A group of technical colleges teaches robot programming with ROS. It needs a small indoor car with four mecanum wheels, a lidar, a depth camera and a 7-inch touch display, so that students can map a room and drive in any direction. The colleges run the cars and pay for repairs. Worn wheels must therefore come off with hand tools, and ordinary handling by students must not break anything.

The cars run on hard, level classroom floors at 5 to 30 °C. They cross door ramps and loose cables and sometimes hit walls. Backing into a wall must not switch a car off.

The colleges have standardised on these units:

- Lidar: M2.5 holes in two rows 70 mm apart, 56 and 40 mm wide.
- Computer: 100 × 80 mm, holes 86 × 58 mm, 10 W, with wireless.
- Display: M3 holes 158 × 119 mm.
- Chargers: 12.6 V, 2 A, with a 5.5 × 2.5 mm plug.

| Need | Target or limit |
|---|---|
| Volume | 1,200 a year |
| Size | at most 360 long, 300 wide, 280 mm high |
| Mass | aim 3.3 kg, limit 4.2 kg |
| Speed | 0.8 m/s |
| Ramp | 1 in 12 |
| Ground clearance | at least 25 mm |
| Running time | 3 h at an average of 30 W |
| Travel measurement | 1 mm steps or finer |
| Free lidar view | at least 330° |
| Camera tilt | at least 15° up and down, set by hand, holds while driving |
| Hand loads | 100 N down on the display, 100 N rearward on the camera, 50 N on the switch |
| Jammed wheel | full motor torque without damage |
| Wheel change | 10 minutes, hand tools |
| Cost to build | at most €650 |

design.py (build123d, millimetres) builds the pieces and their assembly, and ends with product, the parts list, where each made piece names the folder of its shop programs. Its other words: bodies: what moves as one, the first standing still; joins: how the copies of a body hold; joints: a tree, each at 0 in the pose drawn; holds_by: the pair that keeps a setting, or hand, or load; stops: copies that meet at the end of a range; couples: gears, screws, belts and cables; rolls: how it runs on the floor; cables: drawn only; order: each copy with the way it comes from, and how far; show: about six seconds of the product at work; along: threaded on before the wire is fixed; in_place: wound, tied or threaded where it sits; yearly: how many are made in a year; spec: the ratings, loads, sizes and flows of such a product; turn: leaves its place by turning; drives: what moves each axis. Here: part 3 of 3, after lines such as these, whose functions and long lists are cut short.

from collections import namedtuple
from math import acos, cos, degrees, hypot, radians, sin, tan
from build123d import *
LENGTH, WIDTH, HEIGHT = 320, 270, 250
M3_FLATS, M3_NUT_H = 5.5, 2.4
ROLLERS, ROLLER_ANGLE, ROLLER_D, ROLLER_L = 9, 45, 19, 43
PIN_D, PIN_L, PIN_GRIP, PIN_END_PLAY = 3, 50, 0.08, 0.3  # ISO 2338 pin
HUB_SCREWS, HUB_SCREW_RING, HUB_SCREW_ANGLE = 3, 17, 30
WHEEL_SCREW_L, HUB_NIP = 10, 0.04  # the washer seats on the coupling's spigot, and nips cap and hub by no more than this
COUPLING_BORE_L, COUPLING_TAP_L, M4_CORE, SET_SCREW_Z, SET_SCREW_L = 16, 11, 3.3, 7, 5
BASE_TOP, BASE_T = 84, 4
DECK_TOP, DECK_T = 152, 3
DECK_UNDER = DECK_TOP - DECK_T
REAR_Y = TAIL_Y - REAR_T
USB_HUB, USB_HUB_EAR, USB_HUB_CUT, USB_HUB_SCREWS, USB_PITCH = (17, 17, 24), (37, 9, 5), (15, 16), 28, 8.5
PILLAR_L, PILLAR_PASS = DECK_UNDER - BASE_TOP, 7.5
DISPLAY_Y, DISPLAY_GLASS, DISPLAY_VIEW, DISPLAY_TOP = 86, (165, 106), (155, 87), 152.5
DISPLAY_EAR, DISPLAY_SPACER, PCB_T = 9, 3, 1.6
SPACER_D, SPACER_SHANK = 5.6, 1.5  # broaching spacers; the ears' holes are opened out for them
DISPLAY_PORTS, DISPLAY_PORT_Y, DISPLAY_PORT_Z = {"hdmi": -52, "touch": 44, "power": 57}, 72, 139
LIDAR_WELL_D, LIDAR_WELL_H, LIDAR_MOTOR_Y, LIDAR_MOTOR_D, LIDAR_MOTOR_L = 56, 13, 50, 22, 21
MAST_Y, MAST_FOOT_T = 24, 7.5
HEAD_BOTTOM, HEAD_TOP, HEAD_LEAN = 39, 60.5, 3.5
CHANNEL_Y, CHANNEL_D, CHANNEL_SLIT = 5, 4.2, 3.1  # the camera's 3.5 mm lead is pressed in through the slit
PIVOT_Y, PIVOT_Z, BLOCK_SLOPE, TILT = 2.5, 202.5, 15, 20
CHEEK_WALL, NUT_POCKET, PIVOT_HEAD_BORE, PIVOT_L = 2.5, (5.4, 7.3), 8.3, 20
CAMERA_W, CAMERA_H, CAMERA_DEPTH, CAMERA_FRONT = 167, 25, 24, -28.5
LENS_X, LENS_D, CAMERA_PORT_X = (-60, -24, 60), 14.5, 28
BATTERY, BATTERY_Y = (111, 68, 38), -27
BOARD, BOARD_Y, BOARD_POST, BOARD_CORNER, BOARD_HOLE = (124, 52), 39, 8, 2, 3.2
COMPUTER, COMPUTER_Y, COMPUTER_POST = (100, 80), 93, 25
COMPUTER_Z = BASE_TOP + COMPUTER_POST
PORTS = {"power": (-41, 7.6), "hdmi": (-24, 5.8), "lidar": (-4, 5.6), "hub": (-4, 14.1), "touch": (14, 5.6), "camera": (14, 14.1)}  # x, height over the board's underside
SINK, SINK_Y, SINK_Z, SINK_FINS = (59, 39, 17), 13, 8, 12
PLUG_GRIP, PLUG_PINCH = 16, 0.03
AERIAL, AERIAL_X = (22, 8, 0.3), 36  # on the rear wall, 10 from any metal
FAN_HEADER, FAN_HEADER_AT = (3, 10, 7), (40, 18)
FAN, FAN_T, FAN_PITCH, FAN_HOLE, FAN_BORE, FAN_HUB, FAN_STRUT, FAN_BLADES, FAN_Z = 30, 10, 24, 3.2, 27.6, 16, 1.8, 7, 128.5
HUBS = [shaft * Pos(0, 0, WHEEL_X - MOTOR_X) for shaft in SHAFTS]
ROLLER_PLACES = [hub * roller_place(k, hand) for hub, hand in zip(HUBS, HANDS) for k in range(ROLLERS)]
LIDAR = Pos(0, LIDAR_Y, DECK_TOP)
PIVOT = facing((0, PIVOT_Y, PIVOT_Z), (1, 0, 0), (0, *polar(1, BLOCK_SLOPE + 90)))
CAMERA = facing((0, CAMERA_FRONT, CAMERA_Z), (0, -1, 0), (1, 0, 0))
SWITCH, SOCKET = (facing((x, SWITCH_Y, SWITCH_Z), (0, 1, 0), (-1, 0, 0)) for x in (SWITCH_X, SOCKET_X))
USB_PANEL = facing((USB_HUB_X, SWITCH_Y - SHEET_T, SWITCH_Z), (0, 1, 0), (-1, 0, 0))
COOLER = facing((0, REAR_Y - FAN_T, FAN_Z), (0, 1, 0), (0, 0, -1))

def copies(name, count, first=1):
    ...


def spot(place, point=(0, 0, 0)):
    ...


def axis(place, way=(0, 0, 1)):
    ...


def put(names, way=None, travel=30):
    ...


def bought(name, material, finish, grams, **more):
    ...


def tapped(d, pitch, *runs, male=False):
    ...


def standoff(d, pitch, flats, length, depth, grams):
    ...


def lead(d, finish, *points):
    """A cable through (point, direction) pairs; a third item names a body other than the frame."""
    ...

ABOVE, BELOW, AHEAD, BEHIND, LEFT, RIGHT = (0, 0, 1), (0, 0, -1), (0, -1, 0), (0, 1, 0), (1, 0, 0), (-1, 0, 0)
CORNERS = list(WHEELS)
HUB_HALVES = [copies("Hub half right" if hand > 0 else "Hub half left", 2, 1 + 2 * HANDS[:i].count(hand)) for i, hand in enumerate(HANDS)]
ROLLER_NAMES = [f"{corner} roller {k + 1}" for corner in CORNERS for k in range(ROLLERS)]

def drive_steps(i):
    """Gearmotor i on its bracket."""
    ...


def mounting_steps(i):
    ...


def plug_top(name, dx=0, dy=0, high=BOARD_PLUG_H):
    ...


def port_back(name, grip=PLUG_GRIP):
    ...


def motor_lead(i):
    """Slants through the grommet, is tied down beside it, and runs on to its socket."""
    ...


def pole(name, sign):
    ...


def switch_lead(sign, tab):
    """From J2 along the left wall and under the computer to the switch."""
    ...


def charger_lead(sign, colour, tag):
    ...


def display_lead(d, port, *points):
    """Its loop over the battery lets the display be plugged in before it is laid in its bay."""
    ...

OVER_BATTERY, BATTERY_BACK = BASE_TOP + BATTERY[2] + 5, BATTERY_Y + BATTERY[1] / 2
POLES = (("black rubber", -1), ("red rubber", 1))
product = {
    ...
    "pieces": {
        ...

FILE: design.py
        "Disc spring": bought("disc spring DIN 2093 A, 8 x 4.2 x 0.4, 210 N", "spring steel 51CrV4", "blackened steel", 0.11, flexible=True),
        "Deck pillar": standoff(3, 0.5, M3_FLATS, PILLAR_L, 8, 13.5),
        "Board standoff": standoff(3, 0.5, M3_FLATS, BOARD_POST, BOARD_POST / 2, 1.3),
        "Computer standoff": standoff(2.5, 0.45, 5, COMPUTER_POST, 7, 4),
        "Display spacer": bought("broaching spacer for circuit boards, M3 x 3, tapped through, for a 4.2 hole", "steel", "blackened steel", 0.5,
                                 threads=tapped(3, 0.5, ((0, 0, DISPLAY_SPACER), (0, 0, -SPACER_SHANK)))),
        "Wheel washer": bought("small washer ISO 7092, 4.3 x 8 x 0.5, captive on its screw", "steel", "blackened steel", 0.15),

        "Roller pin": {"bought": f"ISO2338 {PIN_D}x{PIN_L}"},
        "Hub screw": {"bought": "TAPPING 2.9x9.5"},
        # The wheel screw has a dry nylon patch and takes 1.2 N m; no liquid threadlocker comes near ABS or acrylic.
        "Wheel screw": {"bought": f"ISO4762 M4x{WHEEL_SCREW_L}", "finish": "blackened steel"},
        "Set screw": {"bought": f"ISO4026 M4x{SET_SCREW_L}"},
        "Pivot screw": {"bought": f"ISO7045 M4x{PIVOT_L}", "finish": "blackened steel"},
        "Pivot nut": {"bought": "ISO10511 M4"},
        "Mast nut": {"bought": "ISO4032 M3"},
        "Clinch nut": {"bought": "CLINCH M3"},
        "Fan nut": {"bought": "ISO10511 M3"},
        "Lidar nut": {"bought": "CLINCH M2.5"},
        **{f"{use} screw": {"bought": f"ISO7045 {size}"} for use, size in (
            ("Motor", "M3x5"), ("Floor", "M3x8"), ("Board", "M3x5"), ("Deck", "M3x8"), ("Mast", "M3x10"), ("Camera", "M3x8"), ("USB hub", "M3x6"),
            ("Lidar", "M2.5x10"), ("Standoff", "M2.5x8"), ("Computer", "M2.5x6"))},
        **{f"{use} screw": {"bought": size, "finish": "blackened steel"} for use, size in (
            ("Wall", "ISO7045 M3x6"), ("Bracket", "ISO7045 M3x8"), ("Rear deck", "ISO7045 M3x8"), ("Mast pillar", "ISO7045 M3x16"), ("Display", "ISO7380 M3x10"),
            ("Rear wall", "ISO7380 M3x8"), ("Fan", "ISO7380 M3x20"))},
    },
    "bodies": {
        "frame": ["Base plate-1"],
        **{corner: [*[f"{part}-{i + 1}" for part in ("Motor shaft", "Coupling", "Set screw", "Wheel cap", "Wheel washer", "Wheel screw")], *HUB_HALVES[i],
                    *copies("Hub screw", HUB_SCREWS, HUB_SCREWS * i + 1), *copies("Roller pin", ROLLERS, ROLLERS * i + 1)] for i, corner in enumerate(CORNERS)},
        **{name: [f"Roller core-{n}", f"Roller tread-{n}"] for n, name in enumerate(ROLLER_NAMES, 1)},
        "lidar head": ["Lidar head-1"],
        "lidar pulley": ["Lidar pulley-1"],
        "camera": ["Tilt block-1", "Camera housing-1", "Camera windows-1", *copies("Camera lens", 3), *copies("Camera screw", 2), "USB-C plug-3"],
        "rocker": ["Switch rocker-1"],
        "fan rotor": ["Fan rotor-1"],
    },
    "joins": [
        *[[f"Roller tread-{n}", f"Roller core-{n}", "overmould"] for n in range(1, len(ROLLER_NAMES) + 1)],
        *[[nut, f"Motor bracket-{i + 1}", "press"] for i in range(4) for nut in copies("Clinch nut", 4, 4 * i + 1)],
        *[[nut, f"Wall bracket-{i + 1}", "press"] for i in range(2) for nut in copies("Clinch nut", 2, 17 + 2 * i) + copies("Clinch nut", 4, 21 + 4 * i)],
        *[[nut, "Switch bracket-1", "press"] for nut in copies("Clinch nut", 6, 29)],
        *[[nut, "Hood-1", "press"] for nut in copies("Lidar nut", 4)],
        *[[spacer, "Display board-1", "press"] for spacer in copies("Display spacer", 4)],
        *[[half, f"Coupling-{i + 1}", "press"] for i, pair in enumerate(HUB_HALVES) for half in pair],
        *[[f"Edge trim-{n}", f"Side panel-{n}", "clamp"] for n in (1, 2)],
        *[[aerial, "Rear wall-1", "glue"] for aerial in copies("Aerial", 2)],
        *[[strap, held, "tie"] for strap in (*copies("Battery strap", 2), "Cross strap-1") for held in ("Battery-1", "Base plate-1")],
        *[[tie, "Base plate-1", "tie"] for tie in copies("Cable tie", 4)],
        *[[grommet, "Base plate-1", "snap"] for grommet in copies("Grommet", 2)],
        ["Main switch-1", "Switch bracket-1", "snap"],
        # Plugs are held by the springs of their sockets and pull out by hand
        *[[plug, "Computer ports-1", "press"] for plug in (*copies("USB-A plug", 3), "Serial adapter-1", "Barrel plug-1", "HDMI plug-1")],
        ["Gamepad receiver-1", "USB hub-1", "press"],
        *[[plug, "Display keys and sockets-1", "press"] for plug in ("HDMI plug-2", *copies("USB-C plug", 2))],
        ["USB-C plug-3", "Camera housing-1", "press"],
    ],
    "joints": [
        *[{"name": f"{corner} wheel", "type": "hinge", "on": "frame", "moves": corner, "at": spot(hub), "axis": [1, 0, 0]} for corner, hub in zip(CORNERS, HUBS)],
        *[{"name": name, "type": "hinge", "on": CORNERS[n // ROLLERS], "moves": name, "at": spot(place), "axis": axis(place)} for n, (name, place) in enumerate(zip(ROLLER_NAMES, ROLLER_PLACES))],
        {"name": "lidar scan", "type": "hinge", "on": "frame", "moves": "lidar head", "at": spot(LIDAR), "axis": [0, 0, 1]},
        {"name": "lidar motor", "type": "hinge", "on": "frame", "moves": "lidar pulley", "at": spot(LIDAR, (0, LIDAR_MOTOR_Y, 0)), "axis": [0, 0, 1]},
        {"name": "fan", "type": "hinge", "on": "frame", "moves": "fan rotor", "at": spot(COOLER), "axis": axis(COOLER)},
        # Two nested pairs of disc springs press with 420 N on two rings of radius 4.5: 0.95 N m of friction. The camera's weight, its lead and braking ask 0.07.
        {"name": "camera tilt", "type": "hinge", "on": "frame", "moves": "camera", "at": spot(PIVOT), "axis": [1, 0, 0], "range": [-TILT, TILT], "holds_by": ["Pressure plate-1", "Tilt block-1"]},
        {"name": "main switch", "type": "hinge", "on": "frame", "moves": "rocker", "at": spot(SWITCH, (0, 0, 1)), "axis": axis(SWITCH, (0, 1, 0)), "range": [0, 20], "holds_by": ["Main switch-1", "Switch rocker-1"]},
    ],
    "stops": [{"joint": "camera tilt", "at": angle, "between": ["Tilt block-1", "Mast-1"]} for angle in (-TILT, TILT)],
    "couples": [{"follows": "lidar motor", "drive": "lidar scan", "between": ["Lidar pulley-1", "Lidar head-1"], "belt": "Lidar belt-1"}],
    # 0.8 m/s on a 97 mm wheel is 945 degrees a second; the bridges limit each motor to 1.8 A, which gives 0.64 N m.
    # The lidar's torques are estimates.
    "drives": [
        *[{"joint": f"{corner} wheel", "by": [f"Gearmotor-{i + 1}", f"Motor shaft-{i + 1}"], "rated": 0.1, "peak": 0.64, "speed": 945} for i, corner in enumerate(CORNERS)],
        {"joint": "lidar scan", "by": ["Lidar base-1", "Lidar head-1"], "rated": 0.005, "peak": 0.02, "speed": 3600},
    ],
    "rolls": {"along": list(AHEAD), "wheels": [[f"{corner} wheel", *copies("Roller tread", ROLLERS, ROLLERS * i + 1)] for i, corner in enumerate(CORNERS)]},

    # Rails
    #   12 V: battery, 9 to 12.6 V, 10 A -> J1 -> 10 A fuse -> J2 and the main switch, which is the hard stop -> bridges and converters
    #   5 V computer: U6, 5 A, off under 9.2 V -> J7 -> barrel plug; the computer feeds the fan, and by USB the camera, the lidar and the hub with the gamepad's receiver
    #   5 V display: U7, 2 A, off under 9 V -> J8 -> the display's power socket; it also feeds U8
    #   3.3 V: U8, 0.2 A -> controller, inertial sensor, low-battery buzzer and the four encoders
    #   charging: 12.6 V 2 A from the barrel socket -> J11 -> cut-off above 14 V -> blocking diode -> 3 A fuse -> 10 A fuse -> J1; the socket's pin is dead without a charger
    #   J1, J2, J7, J8 and J11 are of five different families, so that no supply plug fits another's socket
    # Loads
    #   wheel motors and their encoders: bridges U2 to U5 (3.6 A, limited to 1.8 A) and four timers of U1, by the six-wire leads on J3 to J6;
    #     U1 reads each motor's current, and a 0.75 A resettable fuse in its lead opens within seconds of a jam
    #   fan: 5 V 0.14 A from the computer's fan header; half of its free flow holds the processor near 75 C at 10 W in a room of 25
    #   lidar and its motor: serial adapter; camera: USB; display: HDMI and USB; driver board: serial lead from J9 to the computer's header
    #   aerials: their leads are pressed onto the wireless card before the processor module covers it
    "cables": [
        *[motor_lead(i) for i in range(4)],
        *[lead(2.2, colour, ((44 - 1.5 * sign, BATTERY_BACK - 20, BASE_TOP + BATTERY[2]), (0, 1, 0.8)), ((51 - 1.5 * sign, 8 + 2 * sign, 127 + sign), (0.45, 1, -0.2)), (pole("battery", sign), BELOW)) for colour, sign in POLES],
        switch_lead(-1, 0), switch_lead(1, 7), charger_lead(-1, "red rubber", 0), charger_lead(1, "black rubber", -4),
        lead(3, "black rubber", (plug_top("computer"), ABOVE), ((-21, 24, 122.5), (-1, -0.1, 0)), (port_back("power"), BEHIND)),
        lead(2, "grey rubber", (plug_top("serial", dy=4, high=4), BEHIND), ((0, 76, 104), LEFT), ((44, 86, 104), (1, 0.3, 0)), ((62, 91, 120), ABOVE), ((54.5, 92, 128), RIGHT), ((47, 92, COMPUTER_Z + PCB_T + 8.5), BELOW)),
        display_lead(3, "power", (plug_top("display"), ABOVE), ((16, -4, 131), (0.1, -1, 0)), ((36, -30, 131.5), LEFT)),
        display_lead(4, "hdmi", (port_back("hdmi"), AHEAD), ((-28.5, 17, 121), (-0.1, -0.8, 0.6)), ((-21, -8, 130), AHEAD), ((-36, -24, 134), RIGHT)),
        display_lead(3.5, "touch", (port_back("touch"), AHEAD), ((15.5, 17, 122), (0.1, -0.75, 0.6)), ((19, -5, 136), AHEAD), ((31.5, -18, 137), LEFT)),
        lead(2, "grey rubber", (port_back("lidar", PLUG_GRIP + 2), AHEAD), ((-12, 14, 123), (-0.5, -1, 0.6)), ((-19, -16, 133), AHEAD), (spot(LIDAR, (-7, LIDAR_WELL_D / 2 - 8, -LIDAR_WELL_H - 2)), LEFT)),
        lead(3.5, "black rubber", (spot(USB_PANEL, (0, 0, -USB_HUB[2])), AHEAD), ((-42, 100, 100), (-1, -0.5, 0)), ((-58, 72, 110), (0, -1, 0.4)), ((-45, 26, 129), LEFT), ((-17, 23, 127), LEFT), (port_back("hub"), BEHIND)),
        *[lead(1, colour, (spot(COOLER, (0.6 * sign, -FAN / 2, 1)), LEFT), ((33, 129, 130 - 0.6 * sign), (0.6, -1, 0)),
               ((FAN_HEADER_AT[0], COMPUTER_Y + FAN_HEADER_AT[1] + 1.25 * sign, COMPUTER_Z + PCB_T + FAN_HEADER[2]), BELOW)) for colour, sign in POLES],
        lead(3.5, "black rubber", (port_back("camera"), AHEAD), ((7.5, 24.5, 133), (-0.62, 0, 1)), ((0, MAST_Y + CHANNEL_Y, DECK_UNDER), ABOVE), ((0, MAST_Y + CHANNEL_Y, DECK_TOP + HEAD_TOP), ABOVE),
             ((13, 37, 231), (0.8, 0, 0.55)), (spot(CAMERA, (CAMERA_PORT_X, 0, -CAMERA_DEPTH - PLUG_GRIP)), AHEAD, "camera")),
        *[lead(1.1, "grey rubber", ((s * 8, COMPUTER_Y + SINK_Y + 14, COMPUTER_Z + 3.5), BEHIND), ((s * 18, 130, 112.5), (s, 0.5, 0)), ((s * 30, 138, 118), (s * 0.6, 0.3, 1)),
               ((s * AERIAL_X, REAR_Y - AERIAL[2], FAN_Z), BEHIND)) for s in (-1, 1)],
    ],
    "order": [
        put("Base plate-1"), put(copies("Grommet", 2), ABOVE, 15),
        *[step for i, corner in enumerate(CORNERS) for step in ({"group": f"{corner} drive", "steps": drive_steps(i)}, put(f"@{corner} drive", BELOW, 60))],
        put(copies("Bracket screw", 16), ABOVE, 15), {"put": copies("Cable tie", 4), "in_place": "tied"},
        put(copies("Deck pillar", 6) + copies("Board standoff", 4) + copies("Computer standoff", 4), ABOVE, 20),
        put(copies("Floor screw", 10, 9) + copies("Standoff screw", 4), BELOW, 15),
        *[step for i, inward in enumerate((LEFT, RIGHT)) for step in (
            {"group": f"wall bracket {i + 1}", "steps": [put(f"Wall bracket-{i + 1}"), put(copies("Clinch nut", 2, 17 + 2 * i), ABOVE, 5), put(copies("Clinch nut", 4, 21 + 4 * i), inward, 5)]},
            put(f"@wall bracket {i + 1}", ABOVE, 70))],
        put(copies("Floor screw", 4), BELOW, 15),
        put("Driver board-1", ABOVE, 70), put(copies("Board screw", 4), ABOVE, 15),
        put("Battery-1", ABOVE, 70), {"put": copies("Battery strap", 2), "in_place": "threaded"}, {"put": ["Cross strap-1"], "in_place": "threaded"},
        put(["Computer board-1", "Computer ports-1", "Heat sink-1"], ABOVE, 50), put(copies("Computer screw", 4), ABOVE, 30),
        put(["Barrel plug-1", "HDMI plug-1", "USB-A plug-1"], AHEAD, 12),
        put(copies("Side panel", 2), ABOVE, 70), put(copies("Edge trim", 2), ABOVE, 10),
        put(copies("Wall screw", 2, 3), RIGHT, 15), put(copies("Wall screw", 2, 7), LEFT, 15),
        {"group": "switch", "steps": [put("Switch bracket-1"), put(copies("Clinch nut", 4, 29), ABOVE, 5), put(copies("Clinch nut", 2, 33), AHEAD, 5),
                                      put(["Main switch-1", "Switch rocker-1"], BEHIND, 30), put("Charging socket-1", BEHIND, 30), put("Socket nut-1", AHEAD, 25),
                                      put("USB hub-1", AHEAD, 20), put(copies("USB hub screw", 2), BEHIND, 10)]},
        put("@switch", BEHIND, 40), put(copies("Floor screw", 4, 5), BELOW, 15),
        {"group": "rear wall", "steps": [put("Rear wall-1"), put(["Fan frame-1", "Fan rotor-1"], AHEAD, 15), put(copies("Fan screw", 4), BEHIND, 25), put(copies("Fan nut", 4), AHEAD, 10)]},
        put("@rear wall", BEHIND, 25), put(copies("Rear wall screw", 2), BEHIND, 12), put(copies("Aerial", 2), AHEAD, 10), put("Gamepad receiver-1", BEHIND, 20),
        {"group": "top", "steps": [
            put("Hood-1"), put(copies("Lidar nut", 4), BELOW, 5), put("Lidar deck-1", ABOVE, 20),
            {"group": "mast", "steps": [put("Mast-1"), put("Mast nut-1", LEFT, 15), put("Mast nut-2", RIGHT, 15)]}, put("@mast", ABOVE, 35), put(copies("Mast screw", 2), BELOW, 15),
            {**put(["Lidar base-1", "Lidar head-1", "Lidar pulley-1", "Lidar belt-1"]), "path": [[0, 0, LIDAR_MOTOR_L + 0.3], [0, -30, 0]]}, put(copies("Lidar screw", 4), ABOVE, 20)]},
        put("@top", ABOVE, 90), put(copies("Deck screw", 2) + copies("Mast pillar screw", 2), ABOVE, 20),
        put(copies("Wall screw", 2), RIGHT, 15), put(copies("Wall screw", 2, 5), LEFT, 15),
        *[{**put(plug), "path": [[0, -12, 0], [0, 0, DISPLAY_PORT_Z - COMPUTER_Z - PORTS[port][1]], [0, 30, 0], [0, 0, 40]]}  # through the open bay of the display
          for plug, port in (("Serial adapter-1", "lidar"), ("USB-A plug-2", "camera"), ("USB-A plug-3", "hub"))],
        {"group": "display", "steps": [put(["Display board-1", "Display keys and sockets-1", "Display panel-1", "Display screen-1"]), put(copies("Display spacer", 4), ABOVE, 5),
                                       put(["HDMI plug-2", *copies("USB-C plug", 2)], AHEAD, 12)]},
        {**put("@display"), "turn": {"at": [0, DISPLAY_Y - DISPLAY_GLASS[1] / 2, DECK_UNDER + 1], "axis": [1, 0, 0], "angle": 4}, "path": [[0, 14, 0], [0, 0, 40]]},
        put(["Display screw-1", "Display screw-3"], ABOVE, 15),
        put("Rear deck-1", ABOVE, 15), put([*copies("Rear deck screw", 2), "Display screw-2", "Display screw-4"], ABOVE, 15),
        *[step for i in range(4) for step in mounting_steps(i)],
        put(["Pivot nut-1", *copies("Pressure plate", 2)], axis(PIVOT, (1, 0, 0)), 20),
        {"group": "camera", "steps": [put("Tilt block-1"), put(["Camera housing-1", "Camera windows-1", *copies("Camera lens", 3)], AHEAD, 20), put(copies("Camera screw", 2), BEHIND, 15), put("USB-C plug-3", BEHIND, 12)]},
        put("@camera", axis(PIVOT, (1, 0, 0)), 30),
        {"group": "pivot", "steps": [put("Pivot screw-1"), *[put(f"Disc spring-{n}", RIGHT, 25) for n in (4, 3, 1, 2)]]}, put("@pivot", LEFT, 40),
    ],
    "show": [
        {"move": {"main switch": 20}, "seconds": 0.4},
        {"move": {"lidar scan": 360, "camera tilt": 15}, "seconds": 1},
        {"move": {"roll": 400, "lidar scan": 1440}, "seconds": 2.2, "steady": True},
        {"move": {"lidar scan": 1800, "camera tilt": -15}, "seconds": 0.8},
        {"move": {"roll": 0, "lidar scan": 2880, "camera tilt": 0}, "seconds": 2, "steady": True},
    ],
    "spec": {"size": [WIDTH, LENGTH, HEIGHT], "grams": 3300, "volts": 11.1, "watts": 30, "run_hours": 3,
             "loads": [{"on": "Display screen-1", "newtons": 100, "way": list(BELOW)}, {"on": "Camera housing-1", "newtons": 100, "way": list(BEHIND)},
                       {"joint": "front right wheel", "newton_metres": 0.98}]},
}
